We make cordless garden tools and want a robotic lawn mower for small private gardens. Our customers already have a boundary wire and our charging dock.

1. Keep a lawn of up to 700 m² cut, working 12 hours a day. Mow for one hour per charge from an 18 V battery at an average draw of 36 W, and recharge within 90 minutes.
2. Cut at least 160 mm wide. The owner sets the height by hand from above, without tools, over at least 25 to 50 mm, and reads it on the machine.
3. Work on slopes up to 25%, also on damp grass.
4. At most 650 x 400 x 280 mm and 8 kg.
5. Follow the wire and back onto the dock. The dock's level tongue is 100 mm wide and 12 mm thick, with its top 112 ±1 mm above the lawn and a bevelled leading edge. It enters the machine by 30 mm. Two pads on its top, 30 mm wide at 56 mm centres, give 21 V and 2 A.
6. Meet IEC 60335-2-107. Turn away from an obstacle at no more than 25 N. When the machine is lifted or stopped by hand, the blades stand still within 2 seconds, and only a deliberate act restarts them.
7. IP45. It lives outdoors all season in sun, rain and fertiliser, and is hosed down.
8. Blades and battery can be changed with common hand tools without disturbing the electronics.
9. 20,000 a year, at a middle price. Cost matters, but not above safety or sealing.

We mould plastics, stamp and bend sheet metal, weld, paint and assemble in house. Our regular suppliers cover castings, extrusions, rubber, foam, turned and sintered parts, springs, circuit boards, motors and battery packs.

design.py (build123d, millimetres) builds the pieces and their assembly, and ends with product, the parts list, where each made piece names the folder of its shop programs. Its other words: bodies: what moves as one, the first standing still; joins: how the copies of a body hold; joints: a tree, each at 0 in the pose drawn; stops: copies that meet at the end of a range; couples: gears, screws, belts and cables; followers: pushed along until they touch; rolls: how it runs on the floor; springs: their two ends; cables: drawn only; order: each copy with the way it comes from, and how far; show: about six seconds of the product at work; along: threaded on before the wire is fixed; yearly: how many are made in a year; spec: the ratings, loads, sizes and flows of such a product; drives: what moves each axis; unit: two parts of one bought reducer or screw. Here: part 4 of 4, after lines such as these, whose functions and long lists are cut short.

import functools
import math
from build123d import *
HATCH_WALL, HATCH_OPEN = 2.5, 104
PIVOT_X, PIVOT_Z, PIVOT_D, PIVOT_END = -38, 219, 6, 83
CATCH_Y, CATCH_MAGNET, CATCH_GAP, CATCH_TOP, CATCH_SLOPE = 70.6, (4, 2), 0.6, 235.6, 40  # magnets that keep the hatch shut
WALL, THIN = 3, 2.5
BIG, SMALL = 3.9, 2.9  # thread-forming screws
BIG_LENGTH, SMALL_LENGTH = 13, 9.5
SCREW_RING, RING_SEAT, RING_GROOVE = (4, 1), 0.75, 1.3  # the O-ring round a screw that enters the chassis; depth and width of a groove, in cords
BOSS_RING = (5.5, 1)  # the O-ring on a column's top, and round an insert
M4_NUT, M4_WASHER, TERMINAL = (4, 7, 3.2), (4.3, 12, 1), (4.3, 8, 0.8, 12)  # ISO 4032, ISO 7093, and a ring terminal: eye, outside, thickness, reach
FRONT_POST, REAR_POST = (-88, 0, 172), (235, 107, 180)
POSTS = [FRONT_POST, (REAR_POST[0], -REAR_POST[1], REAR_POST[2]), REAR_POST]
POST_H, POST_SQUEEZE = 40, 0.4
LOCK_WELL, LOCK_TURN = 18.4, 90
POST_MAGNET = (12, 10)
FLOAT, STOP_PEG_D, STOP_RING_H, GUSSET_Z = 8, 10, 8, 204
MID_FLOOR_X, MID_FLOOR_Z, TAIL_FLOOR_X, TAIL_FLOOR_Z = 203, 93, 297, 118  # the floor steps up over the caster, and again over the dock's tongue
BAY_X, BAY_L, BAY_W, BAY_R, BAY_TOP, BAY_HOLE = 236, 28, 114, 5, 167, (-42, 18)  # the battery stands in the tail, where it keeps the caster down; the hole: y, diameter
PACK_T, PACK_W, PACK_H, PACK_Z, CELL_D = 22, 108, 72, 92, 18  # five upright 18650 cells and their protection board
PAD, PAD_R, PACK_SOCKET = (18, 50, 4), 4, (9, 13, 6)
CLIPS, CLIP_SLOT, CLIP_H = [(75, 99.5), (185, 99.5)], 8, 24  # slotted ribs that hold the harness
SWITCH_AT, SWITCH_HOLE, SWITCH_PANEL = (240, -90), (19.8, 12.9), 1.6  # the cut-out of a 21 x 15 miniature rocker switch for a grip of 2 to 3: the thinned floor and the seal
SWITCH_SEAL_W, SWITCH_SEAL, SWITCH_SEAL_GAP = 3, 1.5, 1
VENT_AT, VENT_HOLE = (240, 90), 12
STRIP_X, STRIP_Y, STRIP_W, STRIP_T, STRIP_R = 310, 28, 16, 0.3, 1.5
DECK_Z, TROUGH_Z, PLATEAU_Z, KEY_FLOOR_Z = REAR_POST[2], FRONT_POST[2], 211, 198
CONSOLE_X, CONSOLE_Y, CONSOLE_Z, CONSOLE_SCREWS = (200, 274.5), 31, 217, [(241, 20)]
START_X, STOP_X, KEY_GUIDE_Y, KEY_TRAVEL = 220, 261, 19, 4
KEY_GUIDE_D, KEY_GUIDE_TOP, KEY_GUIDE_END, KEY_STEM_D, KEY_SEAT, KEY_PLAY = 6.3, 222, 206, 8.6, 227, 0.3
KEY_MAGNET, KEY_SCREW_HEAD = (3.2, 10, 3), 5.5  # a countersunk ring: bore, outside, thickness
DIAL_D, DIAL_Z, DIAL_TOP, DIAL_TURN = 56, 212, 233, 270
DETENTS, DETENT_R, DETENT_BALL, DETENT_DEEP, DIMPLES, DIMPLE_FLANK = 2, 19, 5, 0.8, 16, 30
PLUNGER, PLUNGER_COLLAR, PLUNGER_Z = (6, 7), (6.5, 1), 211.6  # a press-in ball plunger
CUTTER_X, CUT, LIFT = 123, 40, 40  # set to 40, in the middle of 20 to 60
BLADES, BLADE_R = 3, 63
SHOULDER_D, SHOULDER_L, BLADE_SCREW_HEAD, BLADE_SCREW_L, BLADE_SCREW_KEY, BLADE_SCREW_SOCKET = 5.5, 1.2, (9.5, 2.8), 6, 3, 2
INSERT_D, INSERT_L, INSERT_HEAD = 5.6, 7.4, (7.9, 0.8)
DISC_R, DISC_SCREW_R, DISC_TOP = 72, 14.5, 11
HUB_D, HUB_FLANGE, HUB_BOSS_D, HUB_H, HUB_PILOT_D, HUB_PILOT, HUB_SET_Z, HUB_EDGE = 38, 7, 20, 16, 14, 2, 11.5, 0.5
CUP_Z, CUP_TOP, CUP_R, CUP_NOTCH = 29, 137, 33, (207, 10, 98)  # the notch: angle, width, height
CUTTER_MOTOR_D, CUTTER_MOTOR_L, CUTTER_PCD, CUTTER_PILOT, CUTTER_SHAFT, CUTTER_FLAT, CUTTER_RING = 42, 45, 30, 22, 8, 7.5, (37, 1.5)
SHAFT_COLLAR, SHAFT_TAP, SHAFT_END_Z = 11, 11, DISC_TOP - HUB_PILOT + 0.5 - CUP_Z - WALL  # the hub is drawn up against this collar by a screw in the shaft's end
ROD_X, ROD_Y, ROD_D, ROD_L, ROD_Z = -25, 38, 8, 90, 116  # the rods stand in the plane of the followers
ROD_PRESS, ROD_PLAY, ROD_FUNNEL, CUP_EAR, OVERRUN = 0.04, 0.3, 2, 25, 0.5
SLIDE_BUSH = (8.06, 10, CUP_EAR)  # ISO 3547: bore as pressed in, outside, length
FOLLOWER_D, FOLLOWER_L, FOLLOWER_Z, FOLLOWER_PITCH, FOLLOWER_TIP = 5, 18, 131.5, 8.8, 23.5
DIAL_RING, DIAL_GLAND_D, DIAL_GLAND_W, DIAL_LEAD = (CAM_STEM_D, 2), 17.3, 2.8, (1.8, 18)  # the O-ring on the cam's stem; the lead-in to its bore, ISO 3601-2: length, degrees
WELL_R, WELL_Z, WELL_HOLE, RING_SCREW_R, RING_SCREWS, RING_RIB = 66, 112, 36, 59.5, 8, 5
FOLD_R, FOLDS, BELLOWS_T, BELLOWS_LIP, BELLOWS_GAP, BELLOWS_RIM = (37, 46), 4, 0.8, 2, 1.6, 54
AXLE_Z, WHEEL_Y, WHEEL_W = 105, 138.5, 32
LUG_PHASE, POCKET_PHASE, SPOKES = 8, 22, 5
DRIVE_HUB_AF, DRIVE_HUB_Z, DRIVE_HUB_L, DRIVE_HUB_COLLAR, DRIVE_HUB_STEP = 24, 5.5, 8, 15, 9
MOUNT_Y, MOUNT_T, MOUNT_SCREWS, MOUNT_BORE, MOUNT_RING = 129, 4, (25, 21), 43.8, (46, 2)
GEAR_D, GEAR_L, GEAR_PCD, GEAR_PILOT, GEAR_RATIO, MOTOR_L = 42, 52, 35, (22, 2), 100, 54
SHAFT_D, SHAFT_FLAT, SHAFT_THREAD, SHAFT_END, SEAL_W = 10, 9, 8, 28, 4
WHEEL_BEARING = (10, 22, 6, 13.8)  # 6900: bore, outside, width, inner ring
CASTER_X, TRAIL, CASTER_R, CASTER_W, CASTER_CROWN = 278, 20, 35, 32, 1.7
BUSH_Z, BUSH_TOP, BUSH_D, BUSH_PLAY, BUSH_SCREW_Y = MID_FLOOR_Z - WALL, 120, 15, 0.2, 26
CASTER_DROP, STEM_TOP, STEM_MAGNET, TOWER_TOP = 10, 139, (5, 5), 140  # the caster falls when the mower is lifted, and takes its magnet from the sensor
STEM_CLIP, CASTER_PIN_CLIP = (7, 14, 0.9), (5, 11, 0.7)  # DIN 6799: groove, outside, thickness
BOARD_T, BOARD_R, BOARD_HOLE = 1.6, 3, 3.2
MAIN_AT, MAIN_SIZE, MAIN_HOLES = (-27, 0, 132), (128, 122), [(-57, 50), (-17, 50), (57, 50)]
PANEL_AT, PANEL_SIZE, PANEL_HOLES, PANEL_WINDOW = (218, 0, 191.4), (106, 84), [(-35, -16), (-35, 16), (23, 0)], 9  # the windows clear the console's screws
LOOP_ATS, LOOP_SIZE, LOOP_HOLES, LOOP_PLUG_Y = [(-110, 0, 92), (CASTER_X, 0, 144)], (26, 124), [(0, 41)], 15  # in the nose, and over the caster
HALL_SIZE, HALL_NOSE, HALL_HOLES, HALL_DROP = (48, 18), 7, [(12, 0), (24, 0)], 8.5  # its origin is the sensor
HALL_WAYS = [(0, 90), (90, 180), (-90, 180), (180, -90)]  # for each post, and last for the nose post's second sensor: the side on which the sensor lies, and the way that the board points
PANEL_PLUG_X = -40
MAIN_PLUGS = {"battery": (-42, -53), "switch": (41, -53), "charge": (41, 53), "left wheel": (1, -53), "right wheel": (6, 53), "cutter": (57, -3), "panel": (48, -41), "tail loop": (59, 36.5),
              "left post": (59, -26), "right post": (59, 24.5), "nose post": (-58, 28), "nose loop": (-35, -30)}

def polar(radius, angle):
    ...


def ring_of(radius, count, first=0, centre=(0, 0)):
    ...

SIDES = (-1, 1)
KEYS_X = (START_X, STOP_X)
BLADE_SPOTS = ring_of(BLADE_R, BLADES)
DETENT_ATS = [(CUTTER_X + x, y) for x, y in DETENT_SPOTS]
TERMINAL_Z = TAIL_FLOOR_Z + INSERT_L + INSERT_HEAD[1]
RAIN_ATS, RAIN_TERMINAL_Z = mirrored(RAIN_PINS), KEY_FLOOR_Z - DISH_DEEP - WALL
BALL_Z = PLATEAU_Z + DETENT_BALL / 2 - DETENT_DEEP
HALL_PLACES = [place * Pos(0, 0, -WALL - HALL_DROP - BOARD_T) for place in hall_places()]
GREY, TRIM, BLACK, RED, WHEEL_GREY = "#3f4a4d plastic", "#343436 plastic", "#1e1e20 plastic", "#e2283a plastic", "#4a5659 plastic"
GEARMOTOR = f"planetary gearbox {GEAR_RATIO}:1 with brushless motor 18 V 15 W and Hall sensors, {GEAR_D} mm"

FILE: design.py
CUTTER_MOTOR = f"brushless motor 18 V 40 W 2900 rpm with Hall sensors and two sealed 608 bearings, {CUTTER_MOTOR_D} mm, shaft with collar, flat and M4 end"
BALL_PLUNGER = f"press-in ball plunger {PLUNGER[0]} x {PLUNGER[1]}, ball {DETENT_BALL}, spring of at least 6 N"
STAINLESS = {"material": "stainless steel", "finish": "stainless steel"}
ABOVE, BELOW, NOSE, TAILWARD = [0, 0, 1], [0, 0, -1], [-1, 0, 0], [1, 0, 0]
WHEELS = {1: ("left", -1), 2: ("right", 1)}


def made(material, finish, **more):
    return {"material": material, "finish": finish, **more}


def thread(male, d, pitch, start, end):
    return {"male": male, "d": d, "pitch": pitch, "from": list(start), "to": list(end)}


def tapped(radius, count, first, z0, z1):
    return [thread(False, 4, 0.7, (x, y, z0), (x, y, z1)) for x, y in ring_of(radius, count, first)]


def copies(name, count, group=1):
    """The copies of a piece; where they come in equal groups, those of one group."""
    return [f"{name}-{(group - 1) * count + k + 1}" for k in range(count)]


def each(number, *names):
    return [f"{name}-{number}" for name in names]


def put(names, way=None, travel=30, **more):
    names = [names] if isinstance(names, str) else names
    return {"put": names, **({"from": way, "travel": travel} if way else {}), **more}


def joint(name, kind, on, at, axis, **more):
    return {"name": name, "type": kind, "on": on, "moves": name, "at": list(at), "axis": axis, **more}


def lead(d, colour, leaves, arrives, *way):
    """A lead through its points. A point may name its body first; the chassis otherwise."""
    points = [p if isinstance(p[0], str) else ("chassis", *p) for p in way]
    spots = [Vector(p[1:]) for p in points]
    ways = [Vector(leaves), *(c - a for a, c in zip(spots, spots[2:])), Vector(arrives)]
    return {"d": d, "finish": f"{colour} rubber", "through": [[p[0], [round(v, 2) for v in p[1:]], [round(v, 3) for v in way.normalized()]] for p, way in zip(points, ways)]}


def cable(d, colour, start, leaves, *way, plug):
    """A lead from a part to its plug on the main board."""
    x, y, top = MAIN_AT[0] + MAIN_PLUGS[plug][0], MAIN_AT[1] + MAIN_PLUGS[plug][1], MAIN_AT[2] + BOARD_T
    laid = lead(d, colour, leaves, BELOW, start, *way, (x, y, top + 12))
    return {**laid, "through": [*laid["through"], ["chassis", [x, y, top], BELOW]]}


def hall_plug(k):
    """Where the lead leaves a post's sensor board, and its way there."""
    return tuple((HALL_PLACES[k] * Pos(HALL_SIZE[0] - HALL_NOSE, 0, BOARD_T + 2.5)).position), (*polar(1, HALL_WAYS[k][1]), 0)


def along_floor(side, z):
    """Through the harness clips of one side."""
    (x0, y), (x1, _) = CLIPS
    return [(x1 + 25, side * y, z + 16), (x1, side * y, z), (x1 - 30, side * y, z - 3), (x0 + 30, side * y, z - 3), (x0, side * y, z)]


def drive_steps(k, side):
    """The flange lies face up, so that its O-rings stay in their grooves."""
    out, back = [0, side, 0], [0, -side, 0]
    return [put(f"Motor flange-{k}"), put([*copies("Screw O-ring", 4, k), f"Flange O-ring-{k}"], back),
            put(each(k, "Gear case", "Gear output", "Wheel stator", "Wheel rotor"), back, 45), put(copies("Gearbox screw", 4, k), out),
            put(each(k, "Wheel bearing inner", "Wheel bearing outer"), out, 40), put(f"Shaft seal-{k}", out, 35)]


def wheel_steps(k, side):
    out = [0, side, 0]
    return [{"group": f"wheel {k}", "steps": [put(f"Wheel-{k}"), put(f"Tyre-{k}", out, 40),  # the tyre is moulded onto the wheel
                                              put(f"Wheel face-{k}", out), put(copies("Face screw", SPOKES, k), [0, -side, 0])]},
            put(f"Drive hub-{k}", out), put(f"@wheel {k}", out, 45), put(f"Wheel washer-{k}", out), put(f"Wheel nut-{k}", out), put(f"Wheel cap-{k}", out)]


MADE = {
    "Shell": made("ASA", GREY), "Skirt": made("ASA", TRIM), "Tail skirt": made("ASA", TRIM), "Bumper": made("ASA", TRIM), "Nose plate": made("ASA", TRIM),
    "Hinge cover": made("ASA", TRIM), "Hatch": made("ASA", RED), "Shell fastener": made("acetal (POM)", BLACK),
    "Post sleeve": made("rubber EPDM", "black rubber"), "Post head": made("PA6-GF30", BLACK), "Post collar": made("PA6-GF30", BLACK),
    "Tub": made("PP-GF30", GREY), "Gasket": made("foam", "black foam"), "Lid": made("ASA", GREY),
    "Battery cover": made("PA6-GF30", BLACK), "Battery seal": made("foam", "black foam"), "Battery pad": made("foam", "black foam"), "Switch seal": made("foam", "black foam"),
    "Charging strip": made("phosphor bronze", "nickel", flexible=True),
    "Panel": made("PC", TRIM), "Light guide": made("PC", "clear"), "Service cap": made("rubber EPDM", "black rubber"),
    "Console": made("acetal (POM)", BLACK), "Start key": made("ASA", TRIM), "Stop key": made("ASA", RED), "Key spring": made("stainless steel 304", "stainless steel"),
    "Dial": made("ASA", BLACK), "Dial cap": made("ASA", BLACK), "Height cam": made("acetal (POM)", "#e8e6dc plastic"),
    "Motor cup": made("PA6-GF30", BLACK), "Bellows": made("rubber EPDM", "black rubber"), "Bellows ring": made("PP-GF30", BLACK), "Guard": made("PP-GF30", BLACK),
    "Cutter hub": made("aluminium 6061-T6", "aluminium", threads=[*tapped(DISC_SCREW_R, BLADES, 60, 0, HUB_FLANGE), thread(False, 4, 0.7, (HUB_BOSS_D / 2, 0, HUB_SET_Z), (CUTTER_SHAFT / 2, 0, HUB_SET_Z))]),
    "Cutting disc": made("PA6-GF30", BLACK), "Blade": made("stainless steel 420", "stainless steel"),
    "Blade screw": made("stainless steel 304", "stainless steel", threads=[thread(True, 4, 0.7, (0, 0, -SHOULDER_L - 0.7), (0, 0, -SHOULDER_L - BLADE_SCREW_L))]),
    "Motor flange": made("PA6-GF30", BLACK), "Drive hub": made("sintered stainless steel", "stainless steel"),
    "Wheel": made("PP-GF30", BLACK), "Tyre": made("TPE", "black rubber"), "Wheel face": made("ASA", WHEEL_GREY), "Wheel cap": made("PP", WHEEL_GREY),
    "Caster fork": made("PA6-GF30", BLACK), "Caster wheel": made("acetal (POM)", BLACK), "Caster bush": made("acetal (POM)", BLACK),
    "Caster stem": made("stainless steel 304", "stainless steel"), "Caster pin": made("stainless steel 304", "stainless steel"),
    "Main board": made("FR4", "green"), "Panel board": made("FR4", "green"), "Loop board": made("FR4", "green"), "Tail board": made("FR4", "green"), "Hall board": made("FR4", "green"),
}
FASTENERS = {
    f"TAPPING {BIG}x{BIG_LENGTH}": ["Lid screw", "Deck screw", "Battery screw", "Flange screw", "Ring screw", "Guard screw", "Dial screw", "Console screw", "Collar screw",
                                    "Skirt screw", "Tail screw", "Bumper screw", "Plate screw", "Cover screw", "Bush screw"],
    f"TAPPING {SMALL}x{SMALL_LENGTH}": ["Main board screw", "Loop board screw", "Panel board screw", "Hall board screw", "Face screw"],
    "ISO7380 M4x8": ["Motor screw", "Rain screw"], "ISO7380 M4x10": ["Gearbox screw", "Disc screw", "Hub screw"], "ISO7380 M4x16": ["Strip screw"], "ISO4026 M4x6": ["Set screw"],
    "ISO4032 M4": ["Strip nut", "Rain nut"], f"ISO7040 M{SHAFT_THREAD}": ["Wheel nut"], f"DIN6799 {STEM_CLIP[0]}": ["Stem clip"], f"DIN6799 {CASTER_PIN_CLIP[0]}": ["Pin clip"],
    f"ISO2338 {ROD_D}x{ROD_L}": ["Guide rod"],
}
STANDARD = {
    "BEARING 6900": ["Wheel bearing inner", "Wheel bearing outer"],
    "ORING {}x{}".format(*MOUNT_RING): ["Flange O-ring"], "ORING {}x{}".format(*CUTTER_RING): ["Motor O-ring"], "ORING {}x{}".format(*DIAL_RING): ["Dial O-ring"],
    "ORING {}x{}".format(*SCREW_RING): ["Screw O-ring", "Console O-ring", "Rain O-ring"], "ORING {}x{}".format(*BOSS_RING): ["Deck O-ring", "Strip O-ring"],
    "MAGNET {}x{}".format(*STEM_MAGNET): ["Stem magnet"], "MAGNET {}x{}".format(*POST_MAGNET): ["Post magnet"], "MAGNET {}x{}".format(*CATCH_MAGNET): ["Hatch magnet", "Ledge magnet"],
}
UNITS = {
    "Gear case": {"bought": GEARMOTOR, "material": "steel", "finish": "blackened steel", "grams": 220, "threads": tapped(GEAR_PCD / 2, 4, 45, 0, -8)},
    "Gear output": {"bought": GEARMOTOR, "material": "steel", "finish": "steel", "grams": 190,
                    "threads": [thread(True, SHAFT_THREAD, 1.25, (0, 0, WHEEL_Y - MOUNT_Y + DRIVE_HUB_Z + DRIVE_HUB_L + WALL), (0, 0, WHEEL_Y - MOUNT_Y + SHAFT_END))]},
    "Wheel stator": {"bought": GEARMOTOR, "material": "steel", "finish": "zinc steel", "grams": 250},
    "Wheel rotor": {"bought": GEARMOTOR, "material": "steel", "finish": "steel", "grams": 90},
    "Cutter stator": {"bought": CUTTER_MOTOR, "material": "steel", "finish": "zinc steel", "grams": 250, "threads": tapped(CUTTER_PCD / 2, 4, 45, 0, 7)},
    "Cutter rotor": {"bought": CUTTER_MOTOR, "material": "steel", "finish": "steel", "grams": 100,
                     "threads": [thread(False, 4, 0.7, (0, 0, SHAFT_END_Z), (0, 0, SHAFT_END_Z + SHAFT_TAP))]},
    "Battery": {"bought": "lithium-ion pack 18 V (20 V max) 2.5 Ah, five 18650 cells with protection board and thermistor", "material": "plastic", "finish": "#2f6fb0 plastic", "grams": 300},
    "Detent plunger": {"bought": BALL_PLUNGER, **STAINLESS, "grams": 0.5}, "Detent ball": {"bought": BALL_PLUNGER, **STAINLESS, "grams": 0.5},
    "Slide bush": {"bought": f"self-lubricating plain bearing {ROD_D} x {SLIDE_BUSH[1]} x {SLIDE_BUSH[2]}, ISO 3547", "material": "acetal (POM)", "finish": "#55585a plastic", "grams": 1},
    "Shaft seal": {"bought": f"lip seal {SHAFT_D} x {WHEEL_BEARING[1]} x {SEAL_W} NBR", "material": "rubber NBR", "finish": "black rubber", "grams": 2},
    "Main switch": {"bought": "sealed snap-in rocker switch 10 A 24 V DC, IP65, for a hole of {} x {} and a grip of 2 to 3".format(*SWITCH_HOLE), "material": "PA6", "finish": BLACK, "grams": 5},
    **dict.fromkeys(("Insert", "Strip insert"), {"bought": f"headed heat-set insert M4, knurled, for a hole of {INSERT_D}", "material": "brass", "finish": "brass", "grams": 1,
                                                 "threads": [thread(False, 4, 0.7, (0, 0, 0), (0, 0, INSERT_L + INSERT_HEAD[1]))]}),
    "Follower pin": {"bought": f"grooved pin {FOLLOWER_D} x {FOLLOWER_L}, ISO 8740", **STAINLESS, "grams": 2.7},  # its three ridges bite 0.25 into the cup and aren't drawn
    **dict.fromkeys(("Ring terminal", "Rain terminal"), {"bought": "crimp ring terminal M4 for 0.5 to 1 mm2", "material": "copper", "finish": "tin", "grams": 0.7}),
    "Vent": {"bought": f"snap-in breather vent {VENT_HOLE} mm with PTFE membrane and seal", "material": "PA6", "finish": BLACK, "grams": 2},
    "Wheel washer": {"bought": "large washer 8.4 x 24 x 2, ISO 7093", **STAINLESS, "grams": 6},
    **dict.fromkeys(("Strip washer", "Hub washer"), {"bought": "large washer {} x {} x {}, ISO 7093".format(*M4_WASHER), **STAINLESS, "grams": 0.8}),
    "Key magnet": {"bought": "ring magnet {1} x {2} N35, nickel-plated, hole {0} countersunk on the south face".format(*KEY_MAGNET), "material": "neodymium", "finish": "nickel", "grams": 1.5},
    "Key screw": {"bought": f"countersunk thread-forming screw {SMALL} x {SMALL_LENGTH}, ISO 7050", **STAINLESS, "grams": 0.4,
                  "threads": [thread(True, SMALL, -1.1, (0, 0, -KEY_MAGNET[2]), (0, 0, -SMALL_LENGTH))]},
}

product = {
    "name": "Robotic lawn mower",
    "yearly": 20000,
    "pieces": {**{name: {"folder": name.lower().replace(" ", "_"), **piece} for name, piece in MADE.items()},
               **{name: {"bought": size, **STAINLESS} for size, names in FASTENERS.items() for name in names},
               **{name: {"bought": size} for size, names in STANDARD.items() for name in names}, **UNITS},
    "bodies": {
        "chassis": [],
        **{f"{name} wheel": each(k, "Gear output", "Wheel bearing inner", "Drive hub", "Wheel", "Tyre", "Wheel face", "Wheel washer", "Wheel nut", "Wheel cap") + copies("Face screw", SPOKES, k)
           for k, (name, _) in WHEELS.items()},
        **{f"{name} rotor": [f"Wheel rotor-{k}"] for k, (name, _) in WHEELS.items()},
        "swivel": each(1, "Caster fork", "Caster stem", "Stem clip", "Stem magnet", "Caster pin", "Pin clip"),
        "caster": ["Caster wheel-1"],
        "dial": each(1, "Height cam", "Dial", "Dial screw", "Dial cap") + copies("Detent plunger", DETENTS),
        **{f"detent {k}": [f"Detent ball-{k}"] for k in range(1, DETENTS + 1)},
        "lift": each(1, "Motor cup", "Motor O-ring", "Cutter stator", "Guard") + copies("Slide bush", 2) + copies("Follower pin", 2) + copies("Motor screw", 4) + copies("Guard screw", 4),
        "disc": each(1, "Cutter rotor", "Cutter hub", "Hub washer", "Hub screw", "Set screw", "Cutting disc") + copies("Disc screw", BLADES) + copies("Insert", BLADES) + copies("Blade screw", BLADES),
        **{f"blade {k}": [f"Blade-{k}"] for k in range(1, BLADES + 1)},
        **{f"{name} key": [f"{name.title()} key-1", *copies("Key magnet", 2, k), *copies("Key screw", 2, k)] for k, name in ((1, "start"), (2, "stop"))},
        "shell": each(1, "Shell", "Skirt", "Tail skirt", "Bumper", "Nose plate", "Hinge cover") + copies("Skirt screw", 8) + copies("Tail screw", 4) + copies("Bumper screw", 4)
        + copies("Plate screw", 2) + copies("Cover screw", 4) + copies("Post head", 3) + copies("Post magnet", 3) + copies("Ledge magnet", 2),
        "hatch": ["Hatch-1", *copies("Hatch magnet", 2)],
        **{f"fastener {k}": [f"Shell fastener-{k}"] for k in (1, 2, 3)},
    },
    "joins": [
        *[[name, "Lid-1", "press"] for name in copies("Guide rod", 2)], ["Main switch-1", "Tub-1", "snap"], ["Vent-1", "Tub-1", "snap"],
        ["Battery pad-1", "Battery-1", "glue"], ["Battery seal-1", "Battery cover-1", "glue"], ["Service cap-1", "Lid-1", "press"],
        ["Panel-1", "Lid-1", "glue"], ["Light guide-1", "Lid-1", "glue"], ["Light guide-1", "Panel-1", "glue"],
        *[[*each(k, a, b), how] for k in WHEELS for a, b, how in (("Wheel bearing outer", "Motor flange", "press"), ("Shaft seal", "Motor flange", "press"), ("Wheel bearing inner", "Gear output", "press"),  # ground k5, and drawn at the bore's size
                                                                  ("Tyre", "Wheel", "overmould"), ("Wheel cap", "Wheel face", "snap"))],
        ["Caster stem-1", "Caster fork-1", "press"], ["Caster pin-1", "Caster fork-1", "press"], ["Stem clip-1", "Caster stem-1", "snap"], ["Pin clip-1", "Caster pin-1", "snap"],
        ["Stem magnet-1", "Caster stem-1", "glue"], *[[name, "Dial-1", "press"] for name in copies("Detent plunger", DETENTS)],
        *[[name, "Motor cup-1", "press"] for name in copies("Follower pin", 2) + copies("Slide bush", 2)], ["Dial cap-1", "Dial-1", "snap"],
        *[[name, "Cutting disc-1", "press"] for name in copies("Insert", BLADES)], *[[name, "Tub-1", "press"] for name in copies("Strip insert", 2)],  # knurled and melted in
        *[[name, seat, "glue"] for magnet, seat in (("Hatch magnet", "Hatch-1"), ("Ledge magnet", "Shell-1")) for name in copies(magnet, 2)],
        *[[*each(k, a, b), how] for k in (1, 2, 3) for a, b, how in (("Post magnet", "Post head", "glue"), ("Post sleeve", "Post collar", "press"))],  # the collar squeezes the foot onto the lid
        ["Post head-1", "Post sleeve-1", "press"],
    ],
    "joints": [
        *[joint(f"{name} {part}", "hinge", "chassis", (0, side * y, AXLE_Z), [0, -1, 0]) for name, side in WHEELS.values() for part, y in (("wheel", MOUNT_Y), ("rotor", MOUNT_Y - GEAR_L))],
        joint("swivel", "turn-slide", "chassis", (CASTER_X, 0, BUSH_Z), ABOVE, range=[-CASTER_DROP, 0], lifted=True),
        joint("caster", "hinge", "swivel", (CASTER_X + TRAIL, 0, CASTER_R), [0, -1, 0]),
        joint("dial", "hinge", "chassis", (CUTTER_X, 0, PLATEAU_Z), BELOW, range=[-DIAL_TURN / 2, DIAL_TURN / 2], holds_by=["Detent ball-1", "Lid-1"]),
        *[joint(f"detent {k}", "slide", "dial", (x, y, BALL_Z), ABOVE, range=[0, DETENT_DEEP + 0.2]) for k, (x, y) in enumerate(DETENT_ATS, 1)],
        joint("lift", "slide", "chassis", (CUTTER_X + ROD_X, 0, CUT + CUP_TOP), ABOVE, range=[-LIFT / 2 - OVERRUN, LIFT / 2 + OVERRUN]),
        joint("disc", "hinge", "lift", (CUTTER_X, 0, CUT + CUP_Z), BELOW),  # clockwise from above, so that the grass's drag tightens the hub's screw
        *[joint(f"blade {k}", "hinge", "disc", (CUTTER_X + x, y, CUT), ABOVE) for k, (x, y) in enumerate(BLADE_SPOTS, 1)],
        *[joint(f"{name} key", "slide", "chassis", (x, 0, CONSOLE_Z), BELOW, range=[0, KEY_TRAVEL]) for name, x in zip(("start", "stop"), KEYS_X)],
        joint("shell", "slide", "chassis", (*FRONT_POST[:2], FRONT_POST[2] + POST_H), TAILWARD, range=[-FLOAT, FLOAT], flexes="Post sleeve-1"),  # it floats as far sideways, and a little upward, on all three sleeves
        joint("hatch", "hinge", "shell", (PIVOT_X, 0, PIVOT_Z), [0, -1, 0], range=[0, HATCH_OPEN], holds_by="hand"),  # magnets keep it shut; open, it leans past centre on the hinge cover
        *[joint(f"fastener {k}", "hinge", "shell", (x, y, z + POST_H + WALL), ABOVE, holds_by=[f"Shell fastener-{k}", f"Post head-{k}"])  # pressed together by the sleeve's lip; a quarter turn frees it
          for k, (x, y, z) in enumerate(POSTS, 1)],
    ],
    "stops": [
        *[{"joint": "dial", "at": side * DIAL_TURN / 2, "between": ["Height cam-1", "Lid-1"]} for side in SIDES],
        *[{"joint": "shell", "at": side * FLOAT, "between": ["Shell-1", "Lid-1"]} for side in SIDES],
        *[{"joint": f"{name} key", "at": KEY_TRAVEL, "between": [f"{name.title()} key-1", "Console-1"]} for name in ("start", "stop")],
        {"joint": "swivel.slide", "at": 0, "between": ["Caster fork-1", "Caster bush-1"]}, {"joint": "swivel.slide", "at": -CASTER_DROP, "between": ["Stem clip-1", "Caster bush-1"]},
        {"joint": "hatch", "at": 0, "between": ["Hatch-1", "Shell-1"]}, {"joint": "hatch", "at": HATCH_OPEN, "between": ["Hatch-1", "Hinge cover-1"]},
    ],
    "couples": [{"follows": f"{name} rotor", "drive": f"{name} wheel", "ratio": GEAR_RATIO, "between": each(k, "Wheel rotor", "Gear output"), "unit": True} for k, (name, _) in WHEELS.items()],
    "followers": [
        {"joint": "lift", "between": ["Follower pin-1", "Height cam-1"], "toward": -1},  # where weight doesn't overcome the bellows, the shelf pushes Follower pin-2 down
        *[{"joint": f"detent {k}", "between": [f"Detent ball-{k}", "Lid-1"], "toward": -1} for k in range(1, DETENTS + 1)],
    ],
    "springs": [
        *[{"copy": f"Key spring-{k}", "from": ["chassis", [x, 0, CONSOLE_Z]], "to": [f"{name} key", [x, 0, KEY_SEAT]]} for k, name, x in zip((1, 2), ("start", "stop"), KEYS_X)],
        {"copy": "Bellows-1", "from": ["lift", [CUTTER_X, 0, CUT + CUP_Z - BELLOWS_LIP]], "to": ["chassis", [CUTTER_X, 0, WELL_Z]]},  # a seal that folds, slack at the middle height
        *[{"copy": f"Post sleeve-{k}", "from": ["chassis", [x, y, z]], "to": ["shell", [x, y, z + POST_H]]} for k, (x, y, z) in enumerate(POSTS, 1)],
    ],
    "rolls": {"along": NOSE, "wheels": [["left wheel", "Tyre-1"], ["right wheel", "Tyre-2"], ["caster", "Caster wheel-1"]]},
    "drives": [
        *[{"joint": f"{name} wheel", "by": each(k, "Wheel stator", "Wheel rotor"), "rated": 2.5, "peak": 4, "speed": 210} for k, (name, _) in WHEELS.items()],
        {"joint": "disc", "by": ["Cutter stator-1", "Cutter rotor-1"], "rated": 0.13, "peak": 0.25, "speed": 17400},
    ],
    # Rails, all on the main board:
    #   VBAT  18 V, 7.5 A at the peak, from the battery's lead through an 8 A fuse and the main switch: the three motor bridges
    #   +12V  30 mA, regulator from VBAT: the gate drivers
    #   +5V   0.5 A, step-down converter from VBAT: the motors' Hall sensors and the buzzer
    #   +3V3  0.2 A, regulator from +5V: controller, stop latch, Bluetooth module, tilt sensor, and the panel, loop, tail and Hall boards
    #   VCHG  21 V, 2 A, from the charging strips through a 3 A fuse, a transistor and a diode to the battery's side of the main switch; 75 ohms past the transistor wake a flat pack
    # Each motor has its own three-phase bridge and an eight-core lead: three phases (wheels 1.5 A, cutter 4.5 A at the peak), +5V, ground, three Hall signals.
    # The stop key has a magnet and a sensor at each end, on the panel's lead. Either one pressed or out of its range, a broken lead or a reset of the controller clears a latch that only the start key sets.
    # While that latch is clear, gates hold all nine drivers' low sides on, past the controller: that cuts the drives and shorts the windings, which stops the disc within a second.
    # The caster's sensor, on the tail board's lead, clears the same latch once the caster has dropped 4 of its 10. So do the nose post's two sensors, through a comparator, once the sum of their fields is low.
    # The four post sensors (bump, and lift at the nose), the four loop coils, the frost thermistor on the loop board and the rain pins (by way of the panel board) go to the controller's analogue inputs.
    # The five leads from the lid and the cutter lie in service loops, so that they are plugged in with the lid standing beside the tub. The leads are drawn without their plugs
    "cables": [
        cable(5, "red", (BAY_X, BAY_HOLE[0], PACK_Z + PACK_H + PACK_SOCKET[2]), ABOVE, (216, -46, 190), (193, -48, 172), (198, -66, 146), (239, -70, 147), (250, -91, 144), (236, -106, 135), (206, -97, 125),
              *along_floor(-1, 97)[1:], (45, -100, 118), (14, -102, 133), (-45, -102, 137), (-65, -94, 155), (-69, -68, 164), plug="battery"),
        *[cable(5, "black", (-12, side * (MOUNT_Y - GEAR_L - MOTOR_L), AXLE_Z), (0, -side, 0), (-31, side * 4, AXLE_Z), (-59, side * 20, 108), (-64, side * 55, 113), (-47, side * 87, 128), (-31, side * 92, 153), (-25, side * 69, 164),
                plug=f"{name} wheel") for name, side in WHEELS.values()],
        cable(5, "black", ("lift", CUTTER_X - 8, -4, CUT + CUP_Z + WALL + CUTTER_MOTOR_L), ABOVE, ("lift", CUTTER_X - 29, -15, CUT + CUP_NOTCH[2] + 5), (62, -9, 140), (56, 30, 135), (88, 62, 133), (167, 66, 131), (182, 66, 150),
              (167, 64, 169), (88, 58, 167), (56, 26, 167), (39, 5, 163), plug="cutter"),
        cable(4, "red", (*SWITCH_AT, MID_FLOOR_Z - SWITCH_SEAL_GAP + 17), ABOVE, (227, -96, 123), (206, -106, 110), *along_floor(-1, 91)[1:], (50, -90, 112), (47, -73, 141), (30, -62, 161), plug="switch"),
        *[cable(2.5, colour, (STRIP_X, side * (STRIP_Y + TERMINAL[3]), TERMINAL_Z + 1.7), (0, side, 0), *way, *along_floor(1, z), *rise, plug="charge")
          for colour, side, z, way, rise in (("red", 1, 90, [(296, 62, 128), (255, 91, 123)], [(48, 92, 112), (43, 74, 140), (26, 63, 157)]),
                                             ("black", -1, 94, [(299, -50, 134), (291, -37, 139), (297, 32, 138), (288, 61, 134), (256, 90, 129)], [(51, 89, 116), (46, 70, 144), (28, 56, 161)]))],
        cable(3.5, "grey", (CASTER_X, LOOP_PLUG_Y, LOOP_ATS[1][2] + BOARD_T), ABOVE, (274, 34, 168), (262, 72, 156), (235, 93, 132), *along_floor(1, 99), (54, 90, 124), (52, 66, 150), (42, 44, 159), plug="tail loop"),
        cable(3.5, "grey", (LOOP_ATS[0][0], LOOP_PLUG_Y, LOOP_ATS[0][2] + BOARD_T), ABOVE, (-109, 2, 120), (-114, -22, 139), (-78, -29, 159), plug="nose loop"),
        lead(1.5, "grey", ABOVE, BELOW, *[(FRONT_POST[0] + x, 4, FRONT_POST[2] - WALL - HALL_DROP + z) for x, z in ((-6, 0), (0, 6), (6, 0))]),  # joins the nose post's two boards
        cable(3.5, "grey", (PANEL_AT[0] + PANEL_PLUG_X, -PANEL_SIZE[1] / 2, PANEL_AT[2] + BOARD_T + 2.5), (0, -1, 0), (174, -53, 187), (150, -55, 165), (70, -62, 165), (56, -62, 150), (69, -62, 135), (162, -67, 132), (174, -56, 142),
              (162, -49, 154), (70, -52, 152), (31, -44, 157), plug="panel"),
        cable(3.5, "grey", *hall_plug(0), (-91, 64, 160), (-116, 56, 156), (-125, 20, 149), (-124, -41, 147), (-125, -51, 132), (-122, -38, 119), (-119, 11, 120), (-117, 28, 143), (-99, 29, 158), plug="nose post"),
        *[cable(3.5, "grey", *hall_plug(k), (142, side * 100, 170), (-64, side * 99, 169), (-78, side * 85, 170), (-66, side * 70, 170), (0, side * 70, 171), (20, side * 57, 165), (30, side * 34, 159), plug=f"{name} post")
          for k, (name, side) in WHEELS.items()],
        *[lead(1.5, "black", (0, side, 0), (0, -1, 0), (x, y + side * TERMINAL[3], RAIN_TERMINAL_Z - 1.7), *way, (215, 44, 184 + side), (186, 53, 189 + side), (PANEL_AT[0] + PANEL_PLUG_X + side, PANEL_SIZE[1] / 2, PANEL_AT[2] + BOARD_T + 2.5))
          for (x, y), side, way in zip(RAIN_ATS, SIDES, ([(278, -26, 186), (266, -14, 183), (250, 26, 183)], [(276, 30, 186), (250, 38, 185)]))],
    ],
    "order": [  # the M4 screws, the set screw and the strips' nuts go in with a threadlocker, which also seals their threads; it isn't listed as a join
        put("Tub-1"),
        put(copies("Strip insert", 2), ABOVE), put(["Switch seal-1", *copies("Strip O-ring", 2)], BELOW), put(["Main switch-1", "Vent-1", *copies("Charging strip", 2)], BELOW),
        put(copies("Strip washer", 2), BELOW), put(copies("Strip screw", 2), BELOW), put(copies("Ring terminal", 2), ABOVE), put(copies("Strip nut", 2), ABOVE),
        {"group": "caster", "steps": [put("Caster fork-1"), put("Caster stem-1", BELOW, 80), put("Caster wheel-1", BELOW, 50), put("Caster pin-1", [0, -1, 0], 55), put("Pin clip-1", NOSE, 15),
                                      put("Caster bush-1", ABOVE, 55), put("Stem clip-1", NOSE, 14), put("Stem magnet-1", ABOVE)]},
        put("@caster", BELOW, 70), put(copies("Bush screw", 2), BELOW),
        *[step for k, (_, side) in WHEELS.items() for step in ({"group": f"drive {k}", "steps": drive_steps(k, side)}, put(f"@drive {k}", [0, side, 0], 115), put(copies("Flange screw", 4, k), [0, side, 0]))],
        put(["Main board-1", "Loop board-1", "Tail board-1"], ABOVE, 85), put(copies("Main board screw", 6) + copies("Loop board screw", 4), ABOVE, 90),
        put(["Gasket-1", *copies("Deck O-ring", 4)], ABOVE),
        {"group": "cutter", "steps": [put("Motor cup-1"), put(copies("Slide bush", 2), ABOVE), put("Motor O-ring-1", ABOVE, 115), put(["Cutter stator-1", "Cutter rotor-1"], ABOVE, 135), put(copies("Motor screw", 4), BELOW),
                                      put("Cutter hub-1", BELOW), put("Hub washer-1", BELOW), put("Hub screw-1", BELOW), put("Set screw-1", TAILWARD),
                                      put("Height cam-1", ABOVE, 45), put(copies("Follower pin", 2), NOSE, 25), put("Dial O-ring-1", ABOVE)]},
        {"group": "keys", "steps": [put("Console-1"), put(copies("Key spring", 2), ABOVE), put(["Start key-1", "Stop key-1"], ABOVE), put(copies("Key magnet", 4), BELOW),
                                    put(copies("Key screw", 4), BELOW)]},
        *[{"group": f"post {k}", "steps": [put(f"Post head-{k}"), put(f"Post magnet-{k}", BELOW), put(f"Post sleeve-{k}", ABOVE, 45)]} for k in (1, 2, 3)],
        {"group": "knob", "steps": [put("Dial-1"), put(copies("Detent plunger", DETENTS) + copies("Detent ball", DETENTS), BELOW)]},
        {"group": "top", "steps": [
            put("Lid-1"), put(copies("Guide rod", 2), BELOW, 95), put("Light guide-1", BELOW, 75), put(copies("Console O-ring", 2) + copies("Rain O-ring", 2), ABOVE),
            put(copies("Rain screw", 2), ABOVE), put(copies("Rain terminal", 2), BELOW, 60), put(copies("Rain nut", 2), BELOW, 60), put(["Panel-1", "Service cap-1", "@keys"], ABOVE), put(copies("Console screw", 2), BELOW, 70),
            put(["Panel board-1", *copies("Hall board", 4)], BELOW, 60), put(copies("Panel board screw", len(PANEL_HOLES)) + copies("Hall board screw", 8), BELOW, 70),
            *[put(f"@post {k}", ABOVE, 45) for k in (1, 2, 3)], put(copies("Post collar", 3), ABOVE, 50), put(copies("Collar screw", 6), ABOVE, 50),
            put("@cutter", BELOW, 115), put("@knob", ABOVE), put("Dial screw-1", ABOVE), put("Dial cap-1", ABOVE)]},
        put("@top", ABOVE, 165), put(copies("Lid screw", 16) + copies("Deck screw", 4), ABOVE, 80),
        put("Bellows-1", BELOW, 70), put("Bellows ring-1", BELOW, 70), put(copies("Ring screw", RING_SCREWS), BELOW, 80), put("Guard-1", BELOW), put(copies("Guard screw", 4), BELOW, 45),
        {"group": "disc", "steps": [put("Cutting disc-1"), put(copies("Insert", BLADES), ABOVE), put(copies("Blade", BLADES), BELOW), put(copies("Blade screw", BLADES), BELOW)]},
        put("@disc", BELOW), put(copies("Disc screw", BLADES), BELOW),
        {"group": "battery", "steps": [put("Battery-1"), put("Battery pad-1", ABOVE)]},
        {"group": "bay cover", "steps": [put("Battery cover-1"), put("Battery seal-1", ABOVE)]},
        put("@battery", BELOW, 100), put("@bay cover", path=[[0, 0, -19], [-8, 0, 0], [0, -200, 0]]), put(copies("Battery screw", 4), BELOW),
        *[step for k, (_, side) in WHEELS.items() for step in wheel_steps(k, side)],
        {"group": "flap", "steps": [put("Hatch-1"), put(copies("Hatch magnet", 2), BELOW)]},
        {"group": "body", "steps": [
            put("Shell-1"), put(copies("Ledge magnet", 2), ABOVE), put("@flap", BELOW, 300, turn={"at": [PIVOT_X, 0, PIVOT_Z], "axis": [0, -1, 0], "angle": 90}), put("Hinge cover-1", BELOW, 120), put(copies("Cover screw", 4), BELOW, 100),
            put("Nose plate-1", NOSE, 50), put(copies("Plate screw", 2), BELOW, 70), put("Skirt-1", BELOW, 140), put(copies("Skirt screw", 8), BELOW, 160),
            put("Bumper-1", NOSE, 70), put(copies("Bumper screw", 4), BELOW, 45), put("Tail skirt-1", TAILWARD, 250), put(copies("Tail screw", 4), BELOW, 120)]},
        put("@body", ABOVE, 190),
        *[put(f"Shell fastener-{k}", ABOVE, 35, turn={"at": [x, y, z + POST_H], "axis": ABOVE, "angle": LOCK_TURN}) for k, (x, y, z) in enumerate(POSTS, 1)],
    ],
    "show": [
        {"move": {"hatch": 95}, "seconds": 0.8},
        {"move": {"dial": DIAL_TURN / 2}, "seconds": 0.7},
        {"move": {"dial": -DIAL_TURN / 4}, "seconds": 0.7},
        {"move": {"hatch": 0}, "seconds": 0.6},
        {"move": {"start key": KEY_TRAVEL}, "seconds": 0.2},
        {"move": {"start key": 0, "disc": 360}, "seconds": 0.3},
        {"move": {"roll": 600, "disc": 3600}, "seconds": 2, "steady": True},
        {"move": {"shell": FLOAT}, "seconds": 0.2},
        {"move": {"shell": 0, "roll": 400, "swivel.turn": 180, "disc": 5400}, "seconds": 1},
        {"move": {"stop key": KEY_TRAVEL, "disc": 5760}, "seconds": 0.3},
    ],
    "spec": {"size": [570, 360, 250], "grams": 7200, "volts": 18, "watts": 36, "run_hours": 1, "ip": 45},
}
